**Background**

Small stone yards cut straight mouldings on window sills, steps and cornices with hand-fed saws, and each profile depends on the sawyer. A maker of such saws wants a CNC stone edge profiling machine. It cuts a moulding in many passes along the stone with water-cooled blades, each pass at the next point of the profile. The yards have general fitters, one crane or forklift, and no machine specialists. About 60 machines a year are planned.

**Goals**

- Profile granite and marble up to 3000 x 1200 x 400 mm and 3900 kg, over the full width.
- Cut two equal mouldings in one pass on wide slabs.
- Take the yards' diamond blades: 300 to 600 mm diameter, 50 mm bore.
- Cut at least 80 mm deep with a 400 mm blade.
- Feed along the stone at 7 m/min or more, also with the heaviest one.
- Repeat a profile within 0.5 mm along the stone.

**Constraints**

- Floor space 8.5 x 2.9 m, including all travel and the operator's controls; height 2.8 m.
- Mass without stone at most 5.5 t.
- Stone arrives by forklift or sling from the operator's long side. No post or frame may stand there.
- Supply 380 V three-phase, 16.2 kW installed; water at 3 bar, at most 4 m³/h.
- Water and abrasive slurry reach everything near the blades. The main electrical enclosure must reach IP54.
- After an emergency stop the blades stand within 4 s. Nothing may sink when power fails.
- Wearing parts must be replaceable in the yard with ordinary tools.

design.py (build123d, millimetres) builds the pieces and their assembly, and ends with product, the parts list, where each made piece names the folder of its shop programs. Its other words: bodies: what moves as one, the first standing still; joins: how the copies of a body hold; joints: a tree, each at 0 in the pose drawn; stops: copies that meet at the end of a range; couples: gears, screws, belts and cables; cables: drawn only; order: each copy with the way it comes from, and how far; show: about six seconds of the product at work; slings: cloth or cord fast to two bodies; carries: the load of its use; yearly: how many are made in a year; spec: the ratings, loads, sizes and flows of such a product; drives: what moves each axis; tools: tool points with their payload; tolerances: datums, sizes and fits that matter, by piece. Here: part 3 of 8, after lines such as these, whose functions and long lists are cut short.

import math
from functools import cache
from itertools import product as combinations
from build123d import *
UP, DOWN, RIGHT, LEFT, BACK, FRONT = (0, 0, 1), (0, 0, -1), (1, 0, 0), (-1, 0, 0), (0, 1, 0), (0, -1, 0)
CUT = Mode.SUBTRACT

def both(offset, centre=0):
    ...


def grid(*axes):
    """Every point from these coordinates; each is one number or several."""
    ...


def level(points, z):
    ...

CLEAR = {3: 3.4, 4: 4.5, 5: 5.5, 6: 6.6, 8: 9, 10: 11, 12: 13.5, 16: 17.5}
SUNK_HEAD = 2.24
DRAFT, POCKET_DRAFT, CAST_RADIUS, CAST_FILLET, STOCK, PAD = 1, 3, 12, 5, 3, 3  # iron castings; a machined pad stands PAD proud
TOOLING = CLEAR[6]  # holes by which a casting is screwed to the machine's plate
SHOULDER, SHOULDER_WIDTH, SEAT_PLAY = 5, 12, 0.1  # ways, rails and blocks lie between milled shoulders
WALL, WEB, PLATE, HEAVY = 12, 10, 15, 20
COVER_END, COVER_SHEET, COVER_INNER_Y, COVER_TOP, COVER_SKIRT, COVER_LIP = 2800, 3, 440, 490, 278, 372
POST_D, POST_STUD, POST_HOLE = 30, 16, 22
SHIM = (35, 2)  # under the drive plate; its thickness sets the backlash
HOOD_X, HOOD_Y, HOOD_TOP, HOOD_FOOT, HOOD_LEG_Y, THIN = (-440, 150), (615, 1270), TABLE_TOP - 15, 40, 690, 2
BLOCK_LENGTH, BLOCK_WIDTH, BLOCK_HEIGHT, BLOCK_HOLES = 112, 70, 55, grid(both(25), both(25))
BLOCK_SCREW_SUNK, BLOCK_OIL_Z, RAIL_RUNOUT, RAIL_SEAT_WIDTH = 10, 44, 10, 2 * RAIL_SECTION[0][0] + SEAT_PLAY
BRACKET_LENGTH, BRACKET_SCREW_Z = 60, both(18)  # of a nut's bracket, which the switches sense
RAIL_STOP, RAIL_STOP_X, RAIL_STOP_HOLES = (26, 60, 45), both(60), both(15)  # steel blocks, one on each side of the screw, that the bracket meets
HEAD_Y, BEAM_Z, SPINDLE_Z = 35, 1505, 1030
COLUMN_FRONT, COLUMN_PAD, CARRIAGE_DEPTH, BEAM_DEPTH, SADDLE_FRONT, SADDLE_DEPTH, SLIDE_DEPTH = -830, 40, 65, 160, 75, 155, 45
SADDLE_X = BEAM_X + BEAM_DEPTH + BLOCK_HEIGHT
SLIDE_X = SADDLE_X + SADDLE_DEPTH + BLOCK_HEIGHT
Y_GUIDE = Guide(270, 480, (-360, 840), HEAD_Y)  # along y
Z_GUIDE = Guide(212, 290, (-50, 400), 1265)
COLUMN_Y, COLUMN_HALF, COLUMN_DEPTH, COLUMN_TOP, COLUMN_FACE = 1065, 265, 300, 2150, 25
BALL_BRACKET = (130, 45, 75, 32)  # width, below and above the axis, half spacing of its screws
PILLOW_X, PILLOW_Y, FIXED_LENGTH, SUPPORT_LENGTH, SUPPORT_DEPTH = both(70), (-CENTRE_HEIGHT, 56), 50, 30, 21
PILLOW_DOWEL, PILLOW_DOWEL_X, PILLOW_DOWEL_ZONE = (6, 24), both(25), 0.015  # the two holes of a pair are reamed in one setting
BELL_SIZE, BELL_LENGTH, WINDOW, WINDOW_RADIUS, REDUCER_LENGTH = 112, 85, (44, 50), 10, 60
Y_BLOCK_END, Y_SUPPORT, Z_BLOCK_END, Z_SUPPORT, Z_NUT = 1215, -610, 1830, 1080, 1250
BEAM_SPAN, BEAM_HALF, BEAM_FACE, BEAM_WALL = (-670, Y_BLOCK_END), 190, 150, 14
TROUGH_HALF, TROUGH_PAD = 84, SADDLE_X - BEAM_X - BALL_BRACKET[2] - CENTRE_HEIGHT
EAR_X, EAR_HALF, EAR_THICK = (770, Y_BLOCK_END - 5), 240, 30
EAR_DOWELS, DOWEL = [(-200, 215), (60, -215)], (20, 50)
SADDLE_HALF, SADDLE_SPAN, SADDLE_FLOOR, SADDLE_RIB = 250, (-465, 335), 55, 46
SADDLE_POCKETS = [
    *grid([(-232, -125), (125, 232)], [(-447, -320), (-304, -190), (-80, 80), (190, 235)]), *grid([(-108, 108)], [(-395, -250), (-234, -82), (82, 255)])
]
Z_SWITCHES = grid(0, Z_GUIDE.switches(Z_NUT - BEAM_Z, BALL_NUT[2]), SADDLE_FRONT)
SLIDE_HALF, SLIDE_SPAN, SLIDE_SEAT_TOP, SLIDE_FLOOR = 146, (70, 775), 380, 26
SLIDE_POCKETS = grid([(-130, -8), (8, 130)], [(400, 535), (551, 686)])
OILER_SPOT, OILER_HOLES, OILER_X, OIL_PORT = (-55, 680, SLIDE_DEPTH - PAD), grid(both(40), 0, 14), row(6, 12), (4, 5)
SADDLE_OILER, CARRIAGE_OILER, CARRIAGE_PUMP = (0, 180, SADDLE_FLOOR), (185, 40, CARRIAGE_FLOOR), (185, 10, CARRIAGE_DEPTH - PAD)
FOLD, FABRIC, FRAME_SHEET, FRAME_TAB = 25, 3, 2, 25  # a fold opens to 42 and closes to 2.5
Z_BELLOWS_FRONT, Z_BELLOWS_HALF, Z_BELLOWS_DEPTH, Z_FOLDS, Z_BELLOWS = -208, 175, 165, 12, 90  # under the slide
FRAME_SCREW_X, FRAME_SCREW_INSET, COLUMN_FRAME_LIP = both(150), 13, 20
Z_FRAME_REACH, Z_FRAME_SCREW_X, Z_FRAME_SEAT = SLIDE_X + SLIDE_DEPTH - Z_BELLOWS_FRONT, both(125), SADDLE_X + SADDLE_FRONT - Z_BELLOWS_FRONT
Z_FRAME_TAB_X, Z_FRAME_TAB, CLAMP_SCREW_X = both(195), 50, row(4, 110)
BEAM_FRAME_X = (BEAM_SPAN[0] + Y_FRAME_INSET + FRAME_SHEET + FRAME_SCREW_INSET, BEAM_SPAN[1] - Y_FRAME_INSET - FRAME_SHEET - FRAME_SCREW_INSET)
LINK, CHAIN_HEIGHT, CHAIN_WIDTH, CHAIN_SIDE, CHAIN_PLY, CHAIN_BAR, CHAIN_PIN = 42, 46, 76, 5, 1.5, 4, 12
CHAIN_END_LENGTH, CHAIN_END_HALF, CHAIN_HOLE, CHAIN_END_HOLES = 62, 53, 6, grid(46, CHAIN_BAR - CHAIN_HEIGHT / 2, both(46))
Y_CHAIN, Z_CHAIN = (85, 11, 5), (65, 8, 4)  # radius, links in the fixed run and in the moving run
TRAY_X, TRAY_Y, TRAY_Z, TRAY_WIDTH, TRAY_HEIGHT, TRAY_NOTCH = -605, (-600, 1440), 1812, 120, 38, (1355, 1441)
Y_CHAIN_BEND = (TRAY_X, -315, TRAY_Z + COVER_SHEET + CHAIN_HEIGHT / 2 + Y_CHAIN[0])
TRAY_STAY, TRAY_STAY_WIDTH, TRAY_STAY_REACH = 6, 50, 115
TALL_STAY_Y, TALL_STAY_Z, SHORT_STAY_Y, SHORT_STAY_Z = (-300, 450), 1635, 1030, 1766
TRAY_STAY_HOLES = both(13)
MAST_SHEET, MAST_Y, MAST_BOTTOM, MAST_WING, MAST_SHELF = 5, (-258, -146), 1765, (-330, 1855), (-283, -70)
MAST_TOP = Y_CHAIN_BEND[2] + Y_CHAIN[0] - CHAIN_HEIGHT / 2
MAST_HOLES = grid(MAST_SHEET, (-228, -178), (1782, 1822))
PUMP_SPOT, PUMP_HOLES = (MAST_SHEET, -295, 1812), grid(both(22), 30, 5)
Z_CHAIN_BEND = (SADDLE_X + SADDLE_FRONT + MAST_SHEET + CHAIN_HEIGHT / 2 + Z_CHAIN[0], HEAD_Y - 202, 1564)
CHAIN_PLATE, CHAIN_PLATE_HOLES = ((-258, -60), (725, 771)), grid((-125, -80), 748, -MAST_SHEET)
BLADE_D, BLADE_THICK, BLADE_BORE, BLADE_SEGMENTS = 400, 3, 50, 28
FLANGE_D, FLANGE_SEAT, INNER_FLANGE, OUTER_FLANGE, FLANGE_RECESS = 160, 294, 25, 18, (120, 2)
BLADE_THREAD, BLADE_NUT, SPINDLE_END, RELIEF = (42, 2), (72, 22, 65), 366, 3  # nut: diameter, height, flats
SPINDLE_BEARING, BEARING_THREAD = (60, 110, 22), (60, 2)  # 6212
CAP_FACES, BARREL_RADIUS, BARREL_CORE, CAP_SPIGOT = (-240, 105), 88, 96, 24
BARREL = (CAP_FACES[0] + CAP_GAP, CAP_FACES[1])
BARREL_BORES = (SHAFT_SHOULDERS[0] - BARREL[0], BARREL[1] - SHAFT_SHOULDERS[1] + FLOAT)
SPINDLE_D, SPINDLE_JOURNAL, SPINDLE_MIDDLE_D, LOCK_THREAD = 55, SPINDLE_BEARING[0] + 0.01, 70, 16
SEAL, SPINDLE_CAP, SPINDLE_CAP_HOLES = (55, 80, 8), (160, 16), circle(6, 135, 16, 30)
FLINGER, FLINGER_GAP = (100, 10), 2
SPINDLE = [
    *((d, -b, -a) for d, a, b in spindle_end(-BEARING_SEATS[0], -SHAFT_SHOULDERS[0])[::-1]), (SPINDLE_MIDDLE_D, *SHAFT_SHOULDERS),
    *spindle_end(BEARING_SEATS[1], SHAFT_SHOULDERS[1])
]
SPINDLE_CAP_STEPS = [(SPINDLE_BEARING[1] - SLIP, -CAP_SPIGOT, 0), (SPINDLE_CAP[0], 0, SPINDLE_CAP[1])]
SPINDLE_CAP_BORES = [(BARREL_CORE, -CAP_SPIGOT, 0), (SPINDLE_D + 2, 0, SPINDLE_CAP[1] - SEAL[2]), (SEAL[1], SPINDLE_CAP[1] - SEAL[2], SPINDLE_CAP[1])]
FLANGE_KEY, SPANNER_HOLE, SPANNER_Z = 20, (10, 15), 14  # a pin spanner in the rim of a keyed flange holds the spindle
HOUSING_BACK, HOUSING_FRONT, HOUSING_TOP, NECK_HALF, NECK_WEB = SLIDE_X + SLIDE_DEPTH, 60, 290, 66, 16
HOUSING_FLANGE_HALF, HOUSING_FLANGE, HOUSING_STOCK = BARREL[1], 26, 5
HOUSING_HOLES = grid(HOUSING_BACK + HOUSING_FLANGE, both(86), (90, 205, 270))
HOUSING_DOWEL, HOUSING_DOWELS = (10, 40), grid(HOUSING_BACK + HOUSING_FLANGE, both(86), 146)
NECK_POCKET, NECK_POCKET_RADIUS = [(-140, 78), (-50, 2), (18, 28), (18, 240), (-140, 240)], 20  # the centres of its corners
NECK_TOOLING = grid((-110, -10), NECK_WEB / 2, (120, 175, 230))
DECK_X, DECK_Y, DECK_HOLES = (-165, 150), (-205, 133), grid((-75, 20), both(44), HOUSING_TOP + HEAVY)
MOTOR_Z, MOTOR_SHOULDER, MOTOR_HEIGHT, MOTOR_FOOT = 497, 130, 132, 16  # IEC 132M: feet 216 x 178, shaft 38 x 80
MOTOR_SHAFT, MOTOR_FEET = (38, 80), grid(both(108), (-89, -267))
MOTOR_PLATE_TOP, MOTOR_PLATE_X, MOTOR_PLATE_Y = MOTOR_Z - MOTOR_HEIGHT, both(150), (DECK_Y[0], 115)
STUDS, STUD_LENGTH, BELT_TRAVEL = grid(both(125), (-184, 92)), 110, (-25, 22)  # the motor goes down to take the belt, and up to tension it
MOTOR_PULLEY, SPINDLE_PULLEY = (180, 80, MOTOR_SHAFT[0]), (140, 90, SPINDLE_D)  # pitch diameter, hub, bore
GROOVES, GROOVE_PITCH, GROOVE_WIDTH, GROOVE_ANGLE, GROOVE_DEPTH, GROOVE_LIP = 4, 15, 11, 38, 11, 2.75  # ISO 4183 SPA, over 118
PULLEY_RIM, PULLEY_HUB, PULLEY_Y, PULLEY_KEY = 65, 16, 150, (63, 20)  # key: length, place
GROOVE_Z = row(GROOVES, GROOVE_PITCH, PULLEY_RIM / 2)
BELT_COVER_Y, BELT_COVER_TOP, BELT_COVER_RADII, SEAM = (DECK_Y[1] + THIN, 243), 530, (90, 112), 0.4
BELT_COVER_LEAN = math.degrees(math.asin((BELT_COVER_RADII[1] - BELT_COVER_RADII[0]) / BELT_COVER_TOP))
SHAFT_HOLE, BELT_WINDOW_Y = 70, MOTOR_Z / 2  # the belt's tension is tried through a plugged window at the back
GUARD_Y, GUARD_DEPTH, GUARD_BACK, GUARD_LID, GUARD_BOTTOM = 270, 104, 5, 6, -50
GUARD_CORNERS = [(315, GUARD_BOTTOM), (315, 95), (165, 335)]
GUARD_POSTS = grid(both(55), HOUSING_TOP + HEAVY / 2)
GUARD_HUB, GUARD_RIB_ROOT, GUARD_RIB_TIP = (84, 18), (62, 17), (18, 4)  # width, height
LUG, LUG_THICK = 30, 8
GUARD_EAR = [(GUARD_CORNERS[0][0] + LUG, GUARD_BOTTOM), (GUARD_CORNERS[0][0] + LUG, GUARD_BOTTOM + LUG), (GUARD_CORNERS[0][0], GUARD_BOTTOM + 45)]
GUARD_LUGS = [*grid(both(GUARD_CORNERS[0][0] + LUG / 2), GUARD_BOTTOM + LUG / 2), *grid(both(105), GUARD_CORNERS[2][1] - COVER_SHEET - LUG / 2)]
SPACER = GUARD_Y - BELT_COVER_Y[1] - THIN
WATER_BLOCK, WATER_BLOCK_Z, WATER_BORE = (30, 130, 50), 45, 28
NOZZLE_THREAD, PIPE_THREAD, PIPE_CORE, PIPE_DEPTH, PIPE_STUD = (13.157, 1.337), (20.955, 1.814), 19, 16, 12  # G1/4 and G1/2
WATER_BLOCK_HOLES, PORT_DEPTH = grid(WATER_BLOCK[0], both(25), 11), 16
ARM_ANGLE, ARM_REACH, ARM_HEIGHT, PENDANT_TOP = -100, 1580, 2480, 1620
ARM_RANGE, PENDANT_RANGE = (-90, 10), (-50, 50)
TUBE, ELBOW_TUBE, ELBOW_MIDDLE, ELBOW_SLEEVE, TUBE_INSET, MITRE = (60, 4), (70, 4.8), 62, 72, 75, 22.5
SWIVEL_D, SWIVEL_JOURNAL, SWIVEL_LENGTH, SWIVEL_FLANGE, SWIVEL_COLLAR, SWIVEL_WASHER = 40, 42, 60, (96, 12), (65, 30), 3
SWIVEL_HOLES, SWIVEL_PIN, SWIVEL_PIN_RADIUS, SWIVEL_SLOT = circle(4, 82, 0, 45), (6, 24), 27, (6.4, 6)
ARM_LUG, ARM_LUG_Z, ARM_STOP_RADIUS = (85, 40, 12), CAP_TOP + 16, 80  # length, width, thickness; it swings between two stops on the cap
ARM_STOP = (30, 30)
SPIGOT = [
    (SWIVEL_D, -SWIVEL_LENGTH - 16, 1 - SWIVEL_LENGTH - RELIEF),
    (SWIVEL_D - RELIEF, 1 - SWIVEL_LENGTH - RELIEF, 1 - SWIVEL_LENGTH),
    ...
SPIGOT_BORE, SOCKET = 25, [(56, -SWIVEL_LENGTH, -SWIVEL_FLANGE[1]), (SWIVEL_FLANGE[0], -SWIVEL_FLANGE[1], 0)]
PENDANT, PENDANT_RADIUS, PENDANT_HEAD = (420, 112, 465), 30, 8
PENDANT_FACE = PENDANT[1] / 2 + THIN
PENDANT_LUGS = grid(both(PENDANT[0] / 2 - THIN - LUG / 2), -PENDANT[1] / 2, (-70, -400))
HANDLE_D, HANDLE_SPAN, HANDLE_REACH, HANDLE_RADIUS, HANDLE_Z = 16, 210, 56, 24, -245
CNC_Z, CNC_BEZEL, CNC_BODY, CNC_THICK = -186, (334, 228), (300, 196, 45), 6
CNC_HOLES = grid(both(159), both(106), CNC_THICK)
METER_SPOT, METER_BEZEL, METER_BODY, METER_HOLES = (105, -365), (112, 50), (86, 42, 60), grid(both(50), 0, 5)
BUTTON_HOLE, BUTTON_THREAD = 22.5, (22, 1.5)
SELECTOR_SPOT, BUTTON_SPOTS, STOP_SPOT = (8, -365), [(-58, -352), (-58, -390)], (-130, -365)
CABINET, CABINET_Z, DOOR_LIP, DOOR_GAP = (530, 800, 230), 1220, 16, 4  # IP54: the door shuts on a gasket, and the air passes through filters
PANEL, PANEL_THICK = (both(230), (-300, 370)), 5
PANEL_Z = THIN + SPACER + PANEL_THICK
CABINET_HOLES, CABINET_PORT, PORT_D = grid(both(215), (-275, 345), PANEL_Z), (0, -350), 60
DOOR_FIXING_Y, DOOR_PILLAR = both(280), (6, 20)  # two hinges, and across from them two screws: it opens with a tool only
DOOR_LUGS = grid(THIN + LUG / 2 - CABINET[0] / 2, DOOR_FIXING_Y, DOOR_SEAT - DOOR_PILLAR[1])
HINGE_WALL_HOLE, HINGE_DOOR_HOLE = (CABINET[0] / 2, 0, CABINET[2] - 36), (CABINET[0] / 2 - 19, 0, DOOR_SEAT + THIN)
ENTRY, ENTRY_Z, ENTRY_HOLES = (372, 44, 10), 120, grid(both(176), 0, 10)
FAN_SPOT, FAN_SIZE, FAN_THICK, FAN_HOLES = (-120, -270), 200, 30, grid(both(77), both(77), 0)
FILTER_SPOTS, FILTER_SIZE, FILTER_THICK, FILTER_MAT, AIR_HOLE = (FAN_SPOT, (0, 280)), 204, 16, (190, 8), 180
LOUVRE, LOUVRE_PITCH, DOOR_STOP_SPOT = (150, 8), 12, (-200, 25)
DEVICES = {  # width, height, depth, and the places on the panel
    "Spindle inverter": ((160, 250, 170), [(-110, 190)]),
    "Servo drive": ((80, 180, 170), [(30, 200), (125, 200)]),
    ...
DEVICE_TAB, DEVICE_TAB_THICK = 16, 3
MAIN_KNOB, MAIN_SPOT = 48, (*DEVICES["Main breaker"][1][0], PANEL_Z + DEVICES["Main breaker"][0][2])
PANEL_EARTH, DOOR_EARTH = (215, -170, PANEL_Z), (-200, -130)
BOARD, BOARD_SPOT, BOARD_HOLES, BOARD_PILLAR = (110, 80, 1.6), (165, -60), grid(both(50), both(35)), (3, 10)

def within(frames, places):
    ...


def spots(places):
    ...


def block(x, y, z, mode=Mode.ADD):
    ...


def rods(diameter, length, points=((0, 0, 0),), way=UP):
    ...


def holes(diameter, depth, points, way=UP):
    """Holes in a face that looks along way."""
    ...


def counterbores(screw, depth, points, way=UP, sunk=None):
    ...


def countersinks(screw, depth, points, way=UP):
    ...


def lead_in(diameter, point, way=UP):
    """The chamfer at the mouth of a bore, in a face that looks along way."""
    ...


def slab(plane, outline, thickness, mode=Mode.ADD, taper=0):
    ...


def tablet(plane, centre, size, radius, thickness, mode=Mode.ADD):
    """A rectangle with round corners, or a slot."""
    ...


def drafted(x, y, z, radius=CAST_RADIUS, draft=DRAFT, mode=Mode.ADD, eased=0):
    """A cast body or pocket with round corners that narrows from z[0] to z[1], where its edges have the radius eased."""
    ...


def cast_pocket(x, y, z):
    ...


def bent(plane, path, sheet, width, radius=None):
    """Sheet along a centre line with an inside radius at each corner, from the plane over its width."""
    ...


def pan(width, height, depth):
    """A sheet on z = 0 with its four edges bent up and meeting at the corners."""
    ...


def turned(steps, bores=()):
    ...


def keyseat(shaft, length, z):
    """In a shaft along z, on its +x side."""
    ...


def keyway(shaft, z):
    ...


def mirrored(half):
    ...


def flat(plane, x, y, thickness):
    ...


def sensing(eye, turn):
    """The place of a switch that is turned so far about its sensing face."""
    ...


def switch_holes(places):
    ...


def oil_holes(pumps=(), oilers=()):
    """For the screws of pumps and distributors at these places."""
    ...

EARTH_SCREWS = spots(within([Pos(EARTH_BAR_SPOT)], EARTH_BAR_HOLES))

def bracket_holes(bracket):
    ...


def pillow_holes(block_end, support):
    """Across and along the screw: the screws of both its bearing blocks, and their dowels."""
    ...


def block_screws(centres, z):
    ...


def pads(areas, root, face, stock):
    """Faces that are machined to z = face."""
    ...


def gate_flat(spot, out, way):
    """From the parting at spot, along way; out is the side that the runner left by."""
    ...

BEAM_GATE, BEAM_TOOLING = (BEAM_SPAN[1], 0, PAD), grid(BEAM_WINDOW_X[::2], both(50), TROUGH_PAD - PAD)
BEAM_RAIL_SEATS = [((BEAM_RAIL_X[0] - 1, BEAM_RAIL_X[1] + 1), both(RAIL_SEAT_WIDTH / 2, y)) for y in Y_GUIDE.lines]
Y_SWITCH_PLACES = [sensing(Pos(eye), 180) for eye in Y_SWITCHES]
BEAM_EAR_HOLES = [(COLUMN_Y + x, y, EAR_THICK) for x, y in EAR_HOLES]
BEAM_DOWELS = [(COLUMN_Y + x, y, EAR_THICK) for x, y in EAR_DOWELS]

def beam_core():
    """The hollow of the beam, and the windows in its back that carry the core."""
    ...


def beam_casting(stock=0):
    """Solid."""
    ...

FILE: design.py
@cache
def make_beam():
    with BuildPart() as beam:
        add(beam_casting())
        add(beam_core(), mode=CUT)
        gate_flat(BEAM_GATE, RIGHT, UP)
        for x, y in BEAM_RAIL_SEATS:
            block(x, y, (BEAM_DEPTH, BEAM_DEPTH + SHOULDER), CUT)
        holes(TOOLING, TROUGH_PAD, BEAM_TOOLING)
        holes(8, 20, grid([*Y_GUIDE.tapped, *BEAM_FRAME_X], Y_GUIDE.lines, BEAM_DEPTH))
        holes(12, 30, grid(Y_GUIDE.stop_holes(HEAD_Y), RAIL_STOP_X, TROUGH_PAD))
        for size, depth, points in zip((10, PILLOW_DOWEL[0]), (19, PILLOW_DOWEL[1] / 2 + 3), pillow_holes(Y_BLOCK_END, Y_SUPPORT)):
            holes(size, depth, [(along, across, TROUGH_PAD) for across, along in points])
        holes(3, 12, switch_holes(Y_SWITCH_PLACES))
        holes(CLEAR[16], EAR_THICK, BEAM_EAR_HOLES)
        holes(DOWEL[0], EAR_THICK, BEAM_DOWELS)
        holes(8, BEAM_WALL, grid([y + x for y in TALL_STAY_Y for x in TRAY_STAY_HOLES], TALL_STAY_Z - BEAM_Z, PAD), DOWN)
    return beam.part


SADDLE_GATE, SADDLE_TOOLING = (SADDLE_HALF, 0, SADDLE_FRONT), grid(both(50), (-290, 110), SADDLE_FRONT)
SADDLE_BLOCKS = grid([y - HEAD_Y for y in Y_GUIDE.blocks], Y_GUIDE.lines)
SADDLE_NUT_SCREWS = [(z, x, SADDLE_FRONT) for x, _, z in bracket_holes(BALL_BRACKET)]
SADDLE_BACK_PADS = [
    *((both(BLOCK_LENGTH / 2 + 5, x), both(BLOCK_WIDTH / 2 + SHOULDER_WIDTH, y)) for x, y in SADDLE_BLOCKS),
    (both(BRACKET_LENGTH / 2 + 2), both(BALL_BRACKET[0] / 2 + SHOULDER_WIDTH)),
]
SADDLE_SEATS = [
    *((both(BLOCK_LENGTH / 2 + 6, x), both((BLOCK_WIDTH + SEAT_PLAY) / 2, y)) for x, y in SADDLE_BLOCKS),
    (both(BALL_BRACKET[0] / 2 + 1), both((BALL_BRACKET[0] + SEAT_PLAY) / 2)),
]
SADDLE_RIBS = [(both(SADDLE_RIB / 2, x), (SADDLE_SPAN[0] + 1, SADDLE_SPAN[1] - 1)) for x in Z_GUIDE.lines]
SADDLE_RAIL_SEATS = [(both(RAIL_SEAT_WIDTH / 2, x), SADDLE_SPAN) for x in Z_GUIDE.lines]
SADDLE_BLOCK_SEATS = [
    *(
        (both(PILLOW_X[1] + 1), (low - BEAM_Z - 2, high - BEAM_Z + 2))
        for low, high in ((Z_BLOCK_END - FIXED_LENGTH, Z_BLOCK_END), (Z_SUPPORT - SUPPORT_LENGTH, Z_SUPPORT))
    ),
    *((both(RAIL_STOP[0] / 2 + 1, x), both(RAIL_STOP[1] / 2 + 2, y)) for x in RAIL_STOP_X for y in Z_GUIDE.stops(Z_NUT - BEAM_Z)),
]
SADDLE_FRAME_HOLES = grid(both(SADDLE_HALF - FRAME_SCREW_INSET), FRAME_SCREW_X, SADDLE_FRONT)
Z_FRAME_HOLES = grid(Z_FRAME_TAB_X, SPINDLE_Z + SLIDE_SPAN[0] - FRAME_SHEET - Z_BELLOWS + Z_FRAME_TAB - BEAM_Z, SADDLE_FRONT)
SADDLE_OILER_PLACE = Pos(SADDLE_OILER) * Rot(0, 180, 0)
Z_SWITCH_PLACES = [sensing(Pos(eye), -90) for eye in Z_SWITCHES]


def saddle_casting(stock=0):
    with BuildPart() as casting:
        drafted(both(SADDLE_HALF), SADDLE_SPAN, (SADDLE_FRONT, PAD))
        for x, y in SADDLE_POCKETS:
            cast_pocket(x, y, (PAD, SADDLE_FLOOR))
        pads(SADDLE_BACK_PADS, PAD, -SHOULDER, stock)
        pads(SADDLE_RIBS, SADDLE_FRONT, SADDLE_DEPTH + SHOULDER, stock)
        if stock:
            pads(SADDLE_BLOCK_SEATS, SADDLE_FRONT - 1, SADDLE_FRONT, stock)
            for x, y in SADDLE_SEATS:
                drafted((x[0] - 6, x[1] + 6), (y[0] + stock, y[1] - stock), (-SHOULDER - stock, -stock), 5, POCKET_DRAFT, CUT)
    return casting.part


@cache
def make_saddle():
    with BuildPart() as saddle:
        add(saddle_casting())
        gate_flat(SADDLE_GATE, RIGHT, DOWN)
        for seats, depth in ((SADDLE_SEATS, (-SHOULDER, 0)), (SADDLE_RAIL_SEATS, (SADDLE_DEPTH, SADDLE_DEPTH + SHOULDER))):
            for x, y in seats:
                block(x, y, depth, CUT)
        holes(TOOLING, SADDLE_FRONT, SADDLE_TOOLING)
        counterbores(8, SADDLE_FRONT, block_screws(SADDLE_BLOCKS, SADDLE_FRONT), sunk=BLOCK_SCREW_SUNK)
        counterbores(10, SADDLE_FRONT, SADDLE_NUT_SCREWS)
        holes(8, 20, grid(Z_GUIDE.lines, [z - BEAM_Z for z in Z_GUIDE.tapped], SADDLE_DEPTH))
        holes(12, SADDLE_FRONT - SADDLE_FLOOR, grid(RAIL_STOP_X, Z_GUIDE.stop_holes(Z_NUT - BEAM_Z), SADDLE_FRONT))
        for size, depth, points in zip((10, PILLOW_DOWEL[0]), (19, PILLOW_DOWEL[1] / 2 + 3), pillow_holes(Z_BLOCK_END - BEAM_Z, Z_SUPPORT - BEAM_Z)):
            holes(size, depth, level(points, SADDLE_FRONT))
        holes(3, 12, switch_holes(Z_SWITCH_PLACES))
        holes(5, 14, [*SADDLE_FRAME_HOLES, *Z_FRAME_HOLES, *((y, z - BEAM_Z, SADDLE_FRONT) for _, y, z in MAST_HOLES)])
        holes(5, 12, oil_holes(oilers=[SADDLE_OILER_PLACE]), DOWN)
    return saddle.part


SLIDE_GATE, SLIDE_TOOLING = (0, SLIDE_SPAN[1], SLIDE_DEPTH - PAD), grid(both(70), (430, 575), SLIDE_DEPTH - PAD)
SLIDE_BLOCKS = grid(Z_GUIDE.lines, [z - SPINDLE_Z for z in Z_GUIDE.blocks])
SLIDE_NUT_SCREWS = [(x, Z_NUT - SPINDLE_Z + z, SLIDE_DEPTH) for x, _, z in bracket_holes(BALL_BRACKET)]
SLIDE_PAD_X, SLIDE_PAD_Y = (BALL_BRACKET[0] / 2 - 5, SLIDE_HALF - 3), (SLIDE_SPAN[0] + 15, SLIDE_SEAT_TOP + 5)
SLIDE_BACK_PADS = [
    *((sorted(side * x for x in SLIDE_PAD_X), SLIDE_PAD_Y) for side in (-1, 1)),
    (both(BALL_BRACKET[0] / 2 - 2), both(35, Z_NUT - SPINDLE_Z)),
]
SLIDE_SEATS = [  # the two shoulders that are left lie between the blocks and the nut's bracket
    (sorted(x), (SLIDE_PAD_Y[0] - 1, SLIDE_PAD_Y[1] + 1))
    for x in (both((BALL_BRACKET[0] + SEAT_PLAY) / 2), *((side * (Z_GUIDE.lines[1] - (BLOCK_WIDTH + SEAT_PLAY) / 2), side * SLIDE_HALF) for side in (-1, 1)))
]
CHAIN_PLATE_PADS = [((3 - SLIDE_HALF, CHAIN_PLATE[0][1]), CHAIN_PLATE[1])]
SLIDE_FRAME_HOLES = grid(Z_FRAME_SCREW_X, SLIDE_SPAN[0] + FRAME_SCREW_INSET, SLIDE_DEPTH)
SLIDE_FRONT_PADS = [(both(SLIDE_HALF - 3), (SLIDE_SPAN[0] + 3, SLIDE_SEAT_TOP))]
SLIDE_DOWELS = [(y, z, SLIDE_DEPTH) for _, y, z in HOUSING_DOWELS]


def slide_casting(stock=0):
    with BuildPart() as casting:
        parting = SLIDE_DEPTH - PAD
        drafted(both(SLIDE_HALF), SLIDE_SPAN, (parting, PAD), 8)
        for x, y in SLIDE_POCKETS:
            cast_pocket(x, y, (PAD, SLIDE_FLOOR))
        pads(SLIDE_BACK_PADS, PAD, -SHOULDER, stock)
        pads(CHAIN_PLATE_PADS, PAD, 0, stock)
        pads(SLIDE_FRONT_PADS, parting, SLIDE_DEPTH, stock)
    return casting.part


@cache
def make_slide():
    with BuildPart() as slide:
        add(slide_casting())
        gate_flat(SLIDE_GATE, BACK, DOWN)
        for x, y in SLIDE_SEATS:
            block(x, y, (-SHOULDER, 0), CUT)
        holes(TOOLING, SLIDE_DEPTH, SLIDE_TOOLING)
        counterbores(8, SLIDE_DEPTH, block_screws(SLIDE_BLOCKS, SLIDE_DEPTH), sunk=BLOCK_SCREW_SUNK)
        counterbores(10, SLIDE_DEPTH, SLIDE_NUT_SCREWS)
        holes(12, 32, [(y, z, SLIDE_DEPTH) for _, y, z in HOUSING_HOLES])
        holes(HOUSING_DOWEL[0], HOUSING_DOWEL[1] / 2 + 3, SLIDE_DOWELS)
        holes(6, 16, level(CHAIN_PLATE_HOLES, 0), DOWN)
        holes(5, 12, [*SLIDE_FRAME_HOLES, *oil_holes(oilers=[Pos(OILER_SPOT)])])
    return slide.part


def housing_casting():
    """With its stock and without its bore; it parts square to the spindle."""
    with BuildPart() as casting:
        back, top, bottom = HOUSING_BACK - HOUSING_STOCK, HOUSING_TOP + HOUSING_STOCK, SLIDE_SPAN[0]
        front = HOUSING_BACK + HOUSING_FLANGE + HOUSING_STOCK
        for side, end in ((Plane.XZ, -BARREL[0]), (Plane((0, 0, 0), RIGHT, BACK), BARREL[1])):
            on_side = lambda points: [(x, side.y_dir.Z * z) for x, z in points]
            slab(side, on_side([(back, bottom), (-60, -45), (HOUSING_FRONT, 0), (HOUSING_FRONT, top), (back, top)]), NECK_HALF, taper=DRAFT)
            sections = []
            for height in (NECK_WEB / 2, NECK_HALF + 1):
                with BuildSketch(side.offset(height)) as section:
                    Polygon(*on_side(NECK_POCKET), align=None)
                    offset(amount=NECK_POCKET_RADIUS + (height - NECK_HALF) * math.tan(math.radians(POCKET_DRAFT)))
                sections.append(section.sketch)
            pocket = loft(sections, ruled=True, mode=Mode.PRIVATE).solid()
            add(pocket.fillet(CAST_FILLET, pocket.edges().group_by(Axis(side.origin, side.z_dir))[0]), mode=CUT)
            with BuildSketch(side) as barrel:
                Circle(BARREL_RADIUS)
            extrude(barrel.sketch, end + STOCK, taper=DRAFT)
            slab(side, on_side([(back, bottom), (front, bottom), (front, top), (back, top)]), HOUSING_FLANGE_HALF, taper=DRAFT)
    return casting.part


HOUSING_SCREW_SEATS = [
    (
        (HOUSING_BACK + HOUSING_FLANGE, HOUSING_BACK + HOUSING_FLANGE + HOUSING_STOCK), (side * (NECK_HALF + 2), side * HOUSING_FLANGE_HALF),
        (SLIDE_SPAN[0], HOUSING_TOP)
    )
    for side in (-1, 1)
]


@cache
def make_spindle_housing():
    with BuildPart() as housing:
        add(housing_casting())
        block((HOUSING_BACK, BARREL_RADIUS + 1), BARREL, (-BARREL_RADIUS - 1, HOUSING_TOP), Mode.INTERSECT)
        for seat in HOUSING_SCREW_SEATS:
            block(*seat, CUT)
        holes(TOOLING, NECK_WEB, NECK_TOOLING, BACK)
        holes(BARREL_CORE, BARREL[1] - BARREL[0], [(0, BARREL[1], 0)], BACK)
        for y, depth, way in zip(BARREL, BARREL_BORES, (FRONT, BACK)):
            holes(SPINDLE_BEARING[1], depth, [(0, y, 0)], way)
            lead_in(SPINDLE_BEARING[1], (0, y, 0), way)
            holes(8, 20, [(v, y, u) for u, v, _ in SPINDLE_CAP_HOLES], way)
        holes(CLEAR[12], HOUSING_FLANGE, HOUSING_HOLES, RIGHT)
        holes(HOUSING_DOWEL[0], HOUSING_FLANGE, HOUSING_DOWELS, RIGHT)
        holes(12, 24, level(DECK_HOLES, HOUSING_TOP))
    return housing.part

# ---- Spindle and its drive

SPINDLE_KEYS = [(BLADE_BORE, FLANGE_KEY, z) for z in both(FLANGE_SEAT + INNER_FLANGE / 2)] + [(SPINDLE_D, PULLEY_KEY[0], PULLEY_Y + PULLEY_KEY[1])]


@cache
def make_spindle():
    with BuildPart() as spindle:
        turned(SPINDLE)
        for shaft, length, z in SPINDLE_KEYS:
            keyseat(shaft, length, z)
    return spindle.part


@cache
def make_spindle_cap():
    with BuildPart() as cap:
        turned(SPINDLE_CAP_STEPS, SPINDLE_CAP_BORES)
        holes(CLEAR[8], SPINDLE_CAP[1], SPINDLE_CAP_HOLES)
    return cap.part


FLINGER_STEPS, FLINGER_BORES = [(FLINGER[0], 0, FLINGER[1])], [(SPINDLE_D, 0, FLINGER[1])]


@cache
def make_flinger():
    with BuildPart() as flinger:
        turned(FLINGER_STEPS, FLINGER_BORES)
        holes(5, FLINGER[0] / 2, [(FLINGER[0] / 2, 0, FLINGER[1] / 2)], RIGHT)
    return flinger.part


def flange_profile(thickness):
    """Steps and bores of a flange that presses on the blade, at its top, with its rim alone."""
    recess = thickness - FLANGE_RECESS[1]
    return [(BLADE_NUT[0] + 18, 0, 6), (FLANGE_D, 6, thickness)], [(BLADE_BORE, 0, recess), (FLANGE_RECESS[0], recess, thickness)]


@cache
def make_flange(thickness, keyed):
    with BuildPart() as flange:
        turned(*flange_profile(thickness))
        if keyed:
            keyway(BLADE_BORE, (0, thickness))
            for way in (RIGHT, BACK, LEFT, FRONT):
                holes(*SPANNER_HOLE, [Vector(way) * FLANGE_D / 2 + Vector(0, 0, SPANNER_Z)], way)
    return flange.part


BLADE_NUT_STEPS, BLADE_NUT_BORES = [(BLADE_NUT[0], 0, BLADE_NUT[1])], [(BLADE_THREAD[0], 0, BLADE_NUT[1])]


@cache
def make_blade_nut():
    with BuildPart() as nut:
        diameter, height, flats = BLADE_NUT
        turned(BLADE_NUT_STEPS, BLADE_NUT_BORES)
        for side in (1, -1):
            block(both(diameter), (side * flats / 2, side * diameter), (height / 3, height), CUT)
    return nut.part


def pulley_profile(pulley):
    pitch, hub, bore = pulley
    return [(hub, -PULLEY_HUB, 0), (pitch + 2 * GROOVE_LIP, 0, PULLEY_RIM)], [(bore, -PULLEY_HUB, PULLEY_RIM)]


def groove_half(rise):
    return GROOVE_WIDTH / 2 + rise * math.tan(math.radians(GROOVE_ANGLE / 2))


@cache
def make_pulley(pulley):
    with BuildPart() as part:
        pitch, hub, bore = pulley
        turned(*pulley_profile(pulley))
        with BuildSketch(Plane.XZ):
            with Locations(*grid(pitch / 2, GROOVE_Z)):
                Polygon(
                    *((rise, side * groove_half(rise)) for rise, side in ((-GROOVE_DEPTH, 1), (-GROOVE_DEPTH, -1), (GROOVE_LIP + 1, -1), (GROOVE_LIP + 1, 1))),
                    align=None
                )
        revolve(axis=Axis.Z, mode=CUT)
        keyway(bore, (-PULLEY_HUB, PULLEY_RIM))
        holes(8, hub / 2, [(-hub / 2, 0, -PULLEY_HUB / 2)], LEFT)
    return part.part


@cache
def make_deck():
    with BuildPart() as deck:
        tablet(Plane.XY.offset(HOUSING_TOP), (sum(DECK_X) / 2, sum(DECK_Y) / 2), (DECK_X[1] - DECK_X[0], DECK_Y[1] - DECK_Y[0]), 10, HEAVY)
        holes(CLEAR[12], HEAVY, DECK_HOLES)
        holes(16, HEAVY, level(STUDS, HOUSING_TOP + HEAVY))
        for y, way in zip(DECK_Y, (FRONT, BACK)):
            holes(10, POST_STUD + 5, [(x, y, z) for x, z in GUARD_POSTS], way)
    return deck.part


MOTOR_BOLTS = [(x, MOTOR_SHOULDER + y, MOTOR_PLATE_TOP) for x, y in MOTOR_FEET]


@cache
def make_motor_plate():
    with BuildPart() as plate:
        tablet(Plane.XY.offset(MOTOR_PLATE_TOP - PLATE), (0, sum(MOTOR_PLATE_Y) / 2), (2 * MOTOR_PLATE_X[1], MOTOR_PLATE_Y[1] - MOTOR_PLATE_Y[0]), 10, PLATE)
        holes(CLEAR[16], PLATE, level(STUDS, MOTOR_PLATE_TOP))
        holes(CLEAR[10], PLATE, MOTOR_BOLTS)
    return plate.part


def two_wheels(low, high, distance):
    """The outline round a circle at the origin and one above it."""
    lean = math.asin((high - low) / distance)
    corner = lambda radius, y, side: (side * radius * math.cos(lean), y - radius * math.sin(lean))
    with BuildSketch() as outline:
        with BuildLine():
            ThreePointArc(corner(low, 0, -1), (0, -low), corner(low, 0, 1))
            ThreePointArc(corner(high, distance, 1), (0, distance + high), corner(high, distance, -1))
            for side in (1, -1):
                Line(corner(low, 0, side), corner(high, distance, side))
        make_face()
    return outline.sketch


BELT_WINDOW_PLACE = Rot(0, 0, -BELT_COVER_LEAN) * Pos(BELT_COVER_RADII[0], BELT_WINDOW_Y, (BELT_COVER_Y[1] - BELT_COVER_Y[0]) / 2) * Location(Plane.YZ)


@cache
def make_belt_cover_rim():
    with BuildPart() as rim:
        width = BELT_COVER_Y[1] - BELT_COVER_Y[0]
        extrude(two_wheels(*BELT_COVER_RADII, BELT_COVER_TOP), width, dir=UP)
        extrude(two_wheels(*(r - THIN for r in BELT_COVER_RADII), BELT_COVER_TOP), width, dir=UP, mode=CUT)
        with Locations(Location((0, BELT_COVER_TOP / 2, 0), (0, 0, BELT_COVER_LEAN))):
            Box(2 * BELT_COVER_RADII[1], SEAM, width, align=(Align.MAX, Align.CENTER, Align.MIN), mode=CUT)
        tablet(Plane(BELT_WINDOW_PLACE).offset(-2 * THIN), (0, 0), WINDOW, WINDOW_RADIUS, 3 * THIN, CUT)
    return rim.part


@cache
def make_belt_cover_face():
    with BuildPart() as face:
        extrude(two_wheels(*BELT_COVER_RADII, BELT_COVER_TOP), THIN, dir=UP)
        holes(SHAFT_HOLE, THIN, [(0, 0, THIN)])
        holes(CLEAR[10], THIN, level(GUARD_POSTS, THIN))
    return face.part


@cache
def make_belt_cover_back():
    """Stays on the deck when the cover comes off."""
    with BuildPart() as back:
        extrude(two_wheels(*BELT_COVER_RADII, BELT_COVER_TOP), THIN, dir=UP)
        holes(FLINGER[0] + 6, THIN, [(0, 0, THIN)])
        slot = MOTOR_PULLEY[1] + 6
        tablet(Plane.XY, (0, MOTOR_Z + sum(BELT_TRAVEL) / 2), (slot, slot + BELT_TRAVEL[1] - BELT_TRAVEL[0]), slot / 2, THIN, CUT)
        holes(CLEAR[10], THIN, level(GUARD_POSTS, THIN))
    return back.part


SPACER_STEPS, SPACER_BORES = [(POST_D, 0, SPACER)], [(CLEAR[10], 0, SPACER)]


@cache
def make_spacer():
    with BuildPart() as spacer:
        turned(SPACER_STEPS, SPACER_BORES)
    return spacer.part


# ---- Blade guards


@cache
def make_guard_back():
    with BuildPart() as back:
        slab(Plane.XY, mirrored(GUARD_CORNERS), GUARD_BACK)
        holes(SHAFT_HOLE, GUARD_BACK, [(0, 0, GUARD_BACK)])
        holes(CLEAR[10], GUARD_BACK, level(GUARD_POSTS, GUARD_BACK))
    return back.part


@cache
def make_guard_rim():
    """Its middle is z = 0."""
    with BuildPart() as rim:
        (side, bottom), (_, knee), (shoulder, top) = GUARD_CORNERS
        inset, slope, width = COVER_SHEET / 2, math.atan2(top - knee, side - shoulder), GUARD_DEPTH - GUARD_BACK
        half = [(side - inset, bottom), (side - inset, knee - inset * math.tan(math.pi / 4 - slope / 2)), (shoulder - inset * math.tan(slope / 2), top - inset)]
        bent(Plane.XY.offset(-width / 2), mirrored(half), COVER_SHEET, width, 2 * COVER_SHEET)
        holes(CLEAR[6], COVER_SHEET, [(side, WATER_BLOCK_Z + z, y) for _, y, z in WATER_BLOCK_HOLES], RIGHT)
    return rim.part


def guard_lid_casting():
    with BuildPart() as lid:
        slab(Plane.XY, mirrored([*GUARD_EAR, *GUARD_CORNERS[1:]]), GUARD_LID, taper=POCKET_DRAFT)
        for x, y in mirrored(GUARD_CORNERS[1:]):
            along = Vector(x, y).normalized()
            for distance, (width, height) in ((0, GUARD_RIB_ROOT), (math.hypot(x, y) - 16, GUARD_RIB_TIP)):
                with BuildSketch(Plane(along * distance + Vector(0, 0, GUARD_LID), x_dir=Vector(UP).cross(along), z_dir=along)):
                    Polygon(*mirrored([(width / 2, 0), (width / 6, height)]), align=None)
            loft(ruled=True)
        with Locations((0, 0, GUARD_LID)):
            Cone(GUARD_HUB[0] / 2, GUARD_HUB[0] / 3, GUARD_HUB[1], align=(Align.CENTER, Align.CENTER, Align.MIN))
    return lid.part


@cache
def make_guard_lid():
    with BuildPart() as lid:
        add(guard_lid_casting())
        holes(CLEAR[6], GUARD_LID, level(GUARD_LUGS, GUARD_LID))
    return lid.part


@cache
def make_lug():
    """Welded in a guard or a box to take a screw"""
    with BuildPart() as lug:
        flat(Plane.XY.offset(-LUG_THICK), both(LUG / 2), both(LUG / 2), LUG_THICK)
        holes(6, LUG_THICK, [(0, 0, 0)])
    return lug.part


WATER_PORTS = [
    ((WATER_BLOCK[0] / 2, y, WATER_BORE), way) for y, way in zip(both(WATER_BLOCK[1] / 2), (FRONT, BACK))
] + [((WATER_BLOCK[0] / 2, 0, WATER_BLOCK[2]), UP)]
WATER_WAY = 11.8


@cache
def make_water_block():
    with BuildPart() as part:
        depth, length, height = WATER_BLOCK
        block((0, depth), both(length / 2), (0, height))
        holes(WATER_WAY, length, [WATER_PORTS[1][0]], BACK)
        for spot, way in WATER_PORTS[:2]:
            holes(NOZZLE_THREAD[0], PORT_DEPTH, [spot], way)
        holes(PIPE_THREAD[0], PIPE_DEPTH, [WATER_PORTS[2][0]])
        holes(PIPE_CORE, PIPE_DEPTH + 4, [WATER_PORTS[2][0]])
        holes(CLEAR[6], depth, WATER_BLOCK_HOLES, RIGHT)
    return part.part


# ---- Chain tray and mast

Y_CHAIN_PLACE = Location(Plane(Y_CHAIN_BEND, BACK, RIGHT))
Z_CHAIN_PLACE = Location(Plane(Z_CHAIN_BEND, UP, BACK))
MAST_PLACE = Pos(SADDLE_X + SADDLE_FRONT, HEAD_Y, 0)
SLIDE = Pos(SLIDE_X, HEAD_Y, SPINDLE_Z) * Location(Plane.YZ)


def chain_ends(place, chain):
    radius, fixed, moving = chain
    return within([place], [(fixed * LINK, -radius, 0), (moving * LINK, radius, 0)])


def chain_holes(end, piece):
    """Where the screws of a chain's end meet the piece that stands at this place."""
    return spots(within([piece.inverse() * end], [(x, -CHAIN_HEIGHT / 2, z) for x, _, z in CHAIN_END_HOLES]))


Y_CHAIN_ENDS, Z_CHAIN_ENDS = chain_ends(Y_CHAIN_PLACE, Y_CHAIN), chain_ends(Z_CHAIN_PLACE, Z_CHAIN)
TRAY_PLACE = Pos(TRAY_X, 0, TRAY_Z)
PUMP_PLACE = Pos(PUMP_SPOT) * Location(Plane.YZ)


@cache
def make_tray():
    with BuildPart() as tray:
        half, floor = (TRAY_WIDTH - COVER_SHEET) / 2, COVER_SHEET / 2
        bent(Plane.XZ.offset(-TRAY_Y[1]), [(-half, TRAY_HEIGHT), (-half, floor), (half, floor), (half, TRAY_HEIGHT)], COVER_SHEET, TRAY_Y[1] - TRAY_Y[0])
        block((-TRAY_WIDTH, 3 * COVER_SHEET - TRAY_WIDTH / 2), TRAY_NOTCH, (0, TRAY_HEIGHT), CUT)  # the cables come in here
        holes(CHAIN_HOLE, COVER_SHEET, chain_holes(Y_CHAIN_ENDS[0], TRAY_PLACE))
    return tray.part


@cache
def make_tray_stay(screw_z):
    with BuildPart() as stay:
        x, top = TRAY_STAY / 2, TRAY_Z - TRAY_STAY / 2
        bent(Plane.XZ.offset(-TRAY_STAY_WIDTH / 2), [(x, screw_z - 16), (x, top), (TRAY_STAY_REACH, top)], TRAY_STAY, TRAY_STAY_WIDTH, 8)
        holes(CLEAR[8], TRAY_STAY, grid(TRAY_STAY, TRAY_STAY_HOLES, screw_z), RIGHT)
    return stay.part


@cache
def make_mast():
    with BuildPart() as mast:
        x, top = MAST_SHEET / 2, MAST_TOP - MAST_SHEET / 2
        bent(Plane.XZ.offset(-MAST_Y[1]), [(x, MAST_BOTTOM), (x, top), (MAST_SHELF[0], top)], MAST_SHEET, MAST_Y[1] - MAST_Y[0], 8)
        block((0, MAST_SHEET), (MAST_WING[0], MAST_Y[0]), (MAST_BOTTOM, MAST_WING[1]))
        block((MAST_SHELF[0], MAST_SHELF[0] + 2 * CHAIN_END_HALF + 10), (MAST_Y[1], MAST_SHELF[1]), (MAST_TOP - MAST_SHEET, MAST_TOP))
        countersinks(5, MAST_SHEET, MAST_HOLES, RIGHT)
        holes(CHAIN_HOLE, MAST_SHEET, chain_holes(Y_CHAIN_ENDS[1], MAST_PLACE))
        holes(CHAIN_HOLE, MAST_SHEET, chain_holes(Z_CHAIN_ENDS[0], MAST_PLACE), RIGHT)
        holes(5, MAST_SHEET, oil_holes(pumps=[PUMP_PLACE]), RIGHT)
    return mast.part


@cache
def make_chain_plate():
    with BuildPart() as plate:
        flat(Plane.XY.offset(-MAST_SHEET), *CHAIN_PLATE, MAST_SHEET)
        holes(CLEAR[6], MAST_SHEET, CHAIN_PLATE_HOLES, DOWN)
        holes(CHAIN_HOLE, MAST_SHEET, chain_holes(Z_CHAIN_ENDS[1], SLIDE))
    return plate.part


# ---- Pendant

POST_LENGTH = ARM_HEIGHT - TUBE_INSET - COLUMN_TOP - SWIVEL_COLLAR[1]
BOOM_LENGTH = ARM_REACH - 2 * TUBE_INSET
DROP_LENGTH = ARM_HEIGHT - TUBE_INSET - PENDANT_TOP + THIN + PENDANT_HEAD - SWIVEL_COLLAR[1]
SWIVEL_SWEEP = PENDANT_RANGE[1] - PENDANT_RANGE[0]
SLOT_HALF_ANGLE = SWIVEL_SWEEP / 2 - math.degrees((SWIVEL_SLOT[0] - SWIVEL_PIN[0]) / 2 / SWIVEL_PIN_RADIUS)


@cache
def make_tube(size, length, mitred=(False, False)):
    with BuildPart() as tube:
        with BuildSketch(Plane.XY.offset(-size[0])):
            Circle(size[0] / 2)
            Circle(size[0] / 2 - size[1], mode=CUT)
        extrude(amount=length + 2 * size[0])
        split(bisect_by=Plane.XY.rotated((0, -MITRE * mitred[0], 0)), keep=Keep.TOP)
        split(bisect_by=Plane(Location((0, 0, length), (0, MITRE * mitred[1], 0))), keep=Keep.BOTTOM)
    return tube.part


@cache
def make_spigot():
    with BuildPart() as spigot:
        turned(SPIGOT, [(SPIGOT_BORE, SPIGOT[0][1], SPIGOT[-1][2])])
        holes(SWIVEL_PIN[0], SWIVEL_PIN[1] - SWIVEL_SLOT[1] + 3, [(SWIVEL_PIN_RADIUS, 0, 0)], DOWN)
    return spigot.part


ARM_STOP_STEPS, ARM_STOP_BORES = [(ARM_STOP[0], 0, ARM_STOP[1])], [(CLEAR[10], 0, ARM_STOP[1])]


@cache
def make_arm_stop():
    with BuildPart() as stop:
        turned(ARM_STOP_STEPS, ARM_STOP_BORES)
    return stop.part


@cache
def make_arm_lug():
    with BuildPart() as lug:
        length, width, thickness = ARM_LUG
        flat(Plane.XY, both(width / 2), (0, length), thickness)
        holes(TUBE[0], thickness, [(0, 0, thickness)])
    return lug.part


SOCKET_BORES = [(SWIVEL_JOURNAL, -SWIVEL_LENGTH, 0)]


@cache
def make_socket():
    with BuildPart() as socket:
        turned(SOCKET, SOCKET_BORES)
        holes(6, SWIVEL_FLANGE[1], SWIVEL_HOLES)
        with BuildSketch():
            SlotArc(CenterArc((0, 0), SWIVEL_PIN_RADIUS, -SLOT_HALF_ANGLE, 2 * SLOT_HALF_ANGLE, mode=Mode.PRIVATE).edge(), SWIVEL_SLOT[0])
        extrude(amount=SWIVEL_SLOT[1], dir=DOWN, mode=CUT)
    return socket.part


HANDLE_BOLTS = both(HANDLE_SPAN / 2, HANDLE_Z)


def on_pendant(points):
    """Places on the pendant's face, with their y up."""
    return [Location(Plane((x, PENDANT_FACE, z), LEFT, BACK)) for x, z in points]


@cache
def make_pendant_rim():
    with BuildPart() as rim:
        width, depth, height = PENDANT
        face = Plane.XZ.offset(-depth / 2)
        tablet(face, (0, -height / 2), (width, height), PENDANT_RADIUS, depth)
        tablet(face, (0, -height / 2), (width - 2 * THIN, height - 2 * THIN), PENDANT_RADIUS - THIN, depth, CUT)
        block(both(SEAM / 2), both(depth), (-height, -height / 2), CUT)
        holes(SWIVEL_COLLAR[0] + 2, THIN, [(0, 0, 0)])
        holes(CLEAR[6], THIN, SWIVEL_HOLES)
        for x, way in zip(both(width / 2), (LEFT, RIGHT)):
            holes(CLEAR[8], THIN, grid(x, 0, HANDLE_BOLTS), way)
    return rim.part


@cache
def make_pendant_head():
    """Stiffens the top of the box, where it hangs"""
    with BuildPart() as head:
        flat(Plane.XY.offset(-THIN - PENDANT_HEAD), both(PENDANT[0] / 2 - PENDANT_RADIUS), both(PENDANT[1] / 2), PENDANT_HEAD)
        holes(SWIVEL_COLLAR[0] + 2, PENDANT_HEAD, [(0, 0, -THIN)])
        holes(CLEAR[6], PENDANT_HEAD, level(SWIVEL_HOLES, -THIN))
    return head.part


@cache
def make_pendant_face():
    with BuildPart() as panel:
        face = Plane.XZ.offset(-PENDANT_FACE)
        tablet(face, (0, -PENDANT[2] / 2), PENDANT[::2], PENDANT_RADIUS, THIN)
        for spot, body, screws in (((0, CNC_Z), CNC_BODY, CNC_HOLES), (METER_SPOT, METER_BODY, METER_HOLES)):
            tablet(face, spot, (body[0] + 2, body[1] + 2), 1, THIN, CUT)
            holes(CLEAR[4], THIN, spots(within(on_pendant([spot]), level(screws, 0))), BACK)
        holes(BUTTON_HOLE, THIN, spots(on_pendant([SELECTOR_SPOT, *BUTTON_SPOTS, STOP_SPOT])), BACK)
    return panel.part


@cache
def make_pendant_back():
    with BuildPart() as back:
        tablet(Plane.XZ.offset(PENDANT[1] / 2), (0, -PENDANT[2] / 2), PENDANT[::2], PENDANT_RADIUS, THIN)
        holes(CLEAR[6], THIN, PENDANT_LUGS, BACK)
    return back.part


@cache
def make_handle():
    with BuildPart() as handle:
        low, high = both(HANDLE_SPAN / 2)
        with BuildLine():
            FilletPolyline((0, 0, low), (HANDLE_REACH, 0, low), (HANDLE_REACH, 0, high), (0, 0, high), radius=HANDLE_RADIUS)
        with BuildSketch(Plane.YZ):
            with Locations((0, low)):
                Circle(HANDLE_D / 2)
        sweep()
        holes(8, 16, grid(0, 0, (low, high)), LEFT)
    return handle.part


# ---- Cabinet

ENTRY_PLACE = Location(Plane((0, -CABINET[1] / 2, ENTRY_Z), RIGHT, FRONT))


def device_holes(size):
    return grid(0, both((size[1] + DEVICE_TAB) / 2), DEVICE_TAB_THICK)


DEVICE_SCREWS = [(x + u, y + v, PANEL_Z + w) for size, places in DEVICES.values() for x, y in places for u, v, w in device_holes(size)]
BOARD_PILLARS = [(BOARD_SPOT[0] + x, BOARD_SPOT[1] + y, PANEL_Z) for x, y in BOARD_HOLES]
FILTER_SCREWS = [(u + x, v + y, 0) for u, v in FILTER_SPOTS for x, y, _ in FAN_HOLES]
HINGE_WALL_HOLES, HINGE_DOOR_HOLES = (grid(x, DOOR_FIXING_Y, z) for x, _, z in (HINGE_WALL_HOLE, HINGE_DOOR_HOLE))


@cache
def make_cabinet():
    with BuildPart() as cabinet:
        pan(*CABINET)
        holes(CLEAR[10], THIN, level(CABINET_HOLES, THIN))
        holes(PORT_D, THIN, level([CABINET_PORT], THIN))
        tablet(Plane(ENTRY_PLACE).offset(-THIN), (0, 0), (ENTRY[0] - 42, ENTRY[1] - 14), 5, THIN, CUT)
        holes(CLEAR[4], THIN, spots(within([ENTRY_PLACE], level(ENTRY_HOLES, 0))), FRONT)
        holes(CLEAR[6], THIN, level(EARTH_SCREWS, THIN))
        holes(CLEAR[6], THIN, HINGE_WALL_HOLES, RIGHT)
    return cabinet.part


@cache
def make_cabinet_door():
    """Its outside is z = 0"""
    with BuildPart() as door:
        pan(*(side + 2 * (DOOR_GAP + THIN) for side in CABINET[:2]), DOOR_LIP)
        holes(CLEAR[6], THIN, [(*DOOR_EARTH, THIN), *((-x, y, THIN) for x, y, _ in (*DOOR_LUGS, *HINGE_DOOR_HOLES))])
        holes(AIR_HOLE, THIN, level(FILTER_SPOTS, THIN))  # the air comes in through the fan, and leaves over the drives
        holes(CLEAR[4], THIN, level(FILTER_SCREWS, THIN))
        holes(PORT_D, THIN, [(-MAIN_SPOT[0], MAIN_SPOT[1], THIN)])
        holes(BUTTON_HOLE, THIN, [(*DOOR_STOP_SPOT, THIN)])
    return door.part


@cache
def make_cabinet_panel():
    with BuildPart() as panel:
        flat(Plane.XY.offset(PANEL_Z - PANEL_THICK), *PANEL, PANEL_THICK)
        holes(CLEAR[10], PANEL_THICK, CABINET_HOLES)
        holes(5, PANEL_THICK, [*level(DEVICE_SCREWS, PANEL_Z), PANEL_EARTH])
        holes(3, PANEL_THICK, BOARD_PILLARS)
    return panel.part


@cache
def make_relay_board():
    """Switches the brakes of lift and slide, and shows the state of each limit switch"""
    with BuildPart() as board:
        flat(Plane.XY, both(BOARD[0] / 2), both(BOARD[1] / 2), BOARD[2])
        holes(3.2, BOARD[2], level(BOARD_HOLES, BOARD[2]))
    return board.part


# ---- Bought parts, to their catalogue sizes

SOCKET_HEAD = {3: 5.5, 4: 7, 5: 8.5, 6: 10, 8: 13, 10: 16, 12: 18}
BUTTON_HEAD = {4: 7.6, 5: 9.5, 6: 10.5, 8: 14}
HEXAGON = {4: (7, 2.8, 3.2), 5: (8, 3.5, 4.7), 6: (10, 4, 5.2), 8: (13, 5.3, 6.8), 10: (16, 6.4, 8.4), 12: (18, 7.5, 10.8), 16: (24, 10, 14.8), 20: (30, 12.5, 18)}  # flats, head, nut
LOCK_NUTS = {30: (45, 7, 1.5), 35: (52, 8, 1.5), 40: (58, 9, 1.5), 60: (80, 11, 2)}  # DIN 981: diameter, height, pitch


def hexagon(flats, z, mode=Mode.ADD):
    with BuildSketch(Plane.XY.offset(z[0])) as sketch:
        RegularPolygon(flats / 2, 6, major_radius=False)
    extrude(sketch.sketch, z[1] - z[0], mode=mode)


def cone(bottom, top, z):
    with Locations((0, 0, z[0])):
        Cone(bottom / 2, top / 2, z[1] - z[0], align=(Align.CENTER, Align.CENTER, Align.MIN))


def fastener_size(name):
    diameter, _, length = name.split()[1].lstrip("M").partition("x")
    return int(diameter), int(length or 0)


@cache
def make_fastener(name):
    kind, (d, length) = name.split()[0], fastener_size(name)
    with BuildPart() as part:
        if kind in ("ISO4032", "ISO7040"):
            flats, _, height = HEXAGON[d]
            hexagon(flats, (0, height))
            if kind == "ISO7040":
                cone(0.94 * flats, 0.8 * flats, (height, height + 0.3 * d))
            holes(d, height + d, [(0, 0, 0)], DOWN)
        else:
            rods(d, length, way=UP if kind == "ISO2338" else DOWN)
        if kind == "ISO4017":
            hexagon(HEXAGON[d][0], (0, HEXAGON[d][1]))
        elif kind == "ISO4762":
            rods(SOCKET_HEAD[d], d)
            hexagon(0.75 * d, (0.45 * d, d), CUT)
        elif kind == "ISO7380":
            cone(BUTTON_HEAD[d], 0.9 * d, (0, 0.55 * d))
            hexagon(0.6 * d, (0.2 * d, 0.55 * d), CUT)
        elif kind == "ISO10642":
            cone(d, SUNK_HEAD * d, (d / 2 - SUNK_HEAD * d / 2, 0))
            hexagon(0.6 * d, (-0.4 * d, 0), CUT)
    return part.part


@cache
def make_ring(outside, bore, height):
    with BuildPart() as part:
        rods(outside, height)
        holes(bore, height, [(0, 0, height)])
    return part.part


@cache
def make_seal(size):
    """As moulded: over its seat's size outside, and under its shaft's at the lip."""
    shaft, seat, width = size
    with BuildPart() as seal:
        turned([(seat + 0.3, 0, width)], [(shaft + 2, 0, width - 3), (shaft - 1, width - 3, width)])
    return seal.part


@cache
def make_shim():
    with BuildPart() as shim:
        side, thickness = SHIM
        flat(Plane.XY, both(side / 2), both(side / 2), thickness)
        tablet(Plane.XY, (side / 2, 0), (side + CLEAR[12], CLEAR[12]), CLEAR[12] / 2, thickness, CUT)
    return shim.part


@cache
def make_spring_pin(size, standing):
    """As it sits in its hole, standing out this far; it is 0.4 thicker before it is driven in"""
    diameter, length = size
    with BuildPart() as pin:
        turned([(diameter, 0, standing), (diameter + 0.05, standing, length)])
        holes(0.6 * diameter, length, [(0, 0, length)])
        block((0, diameter), both(0.3), (0, length), CUT)
    return pin.part
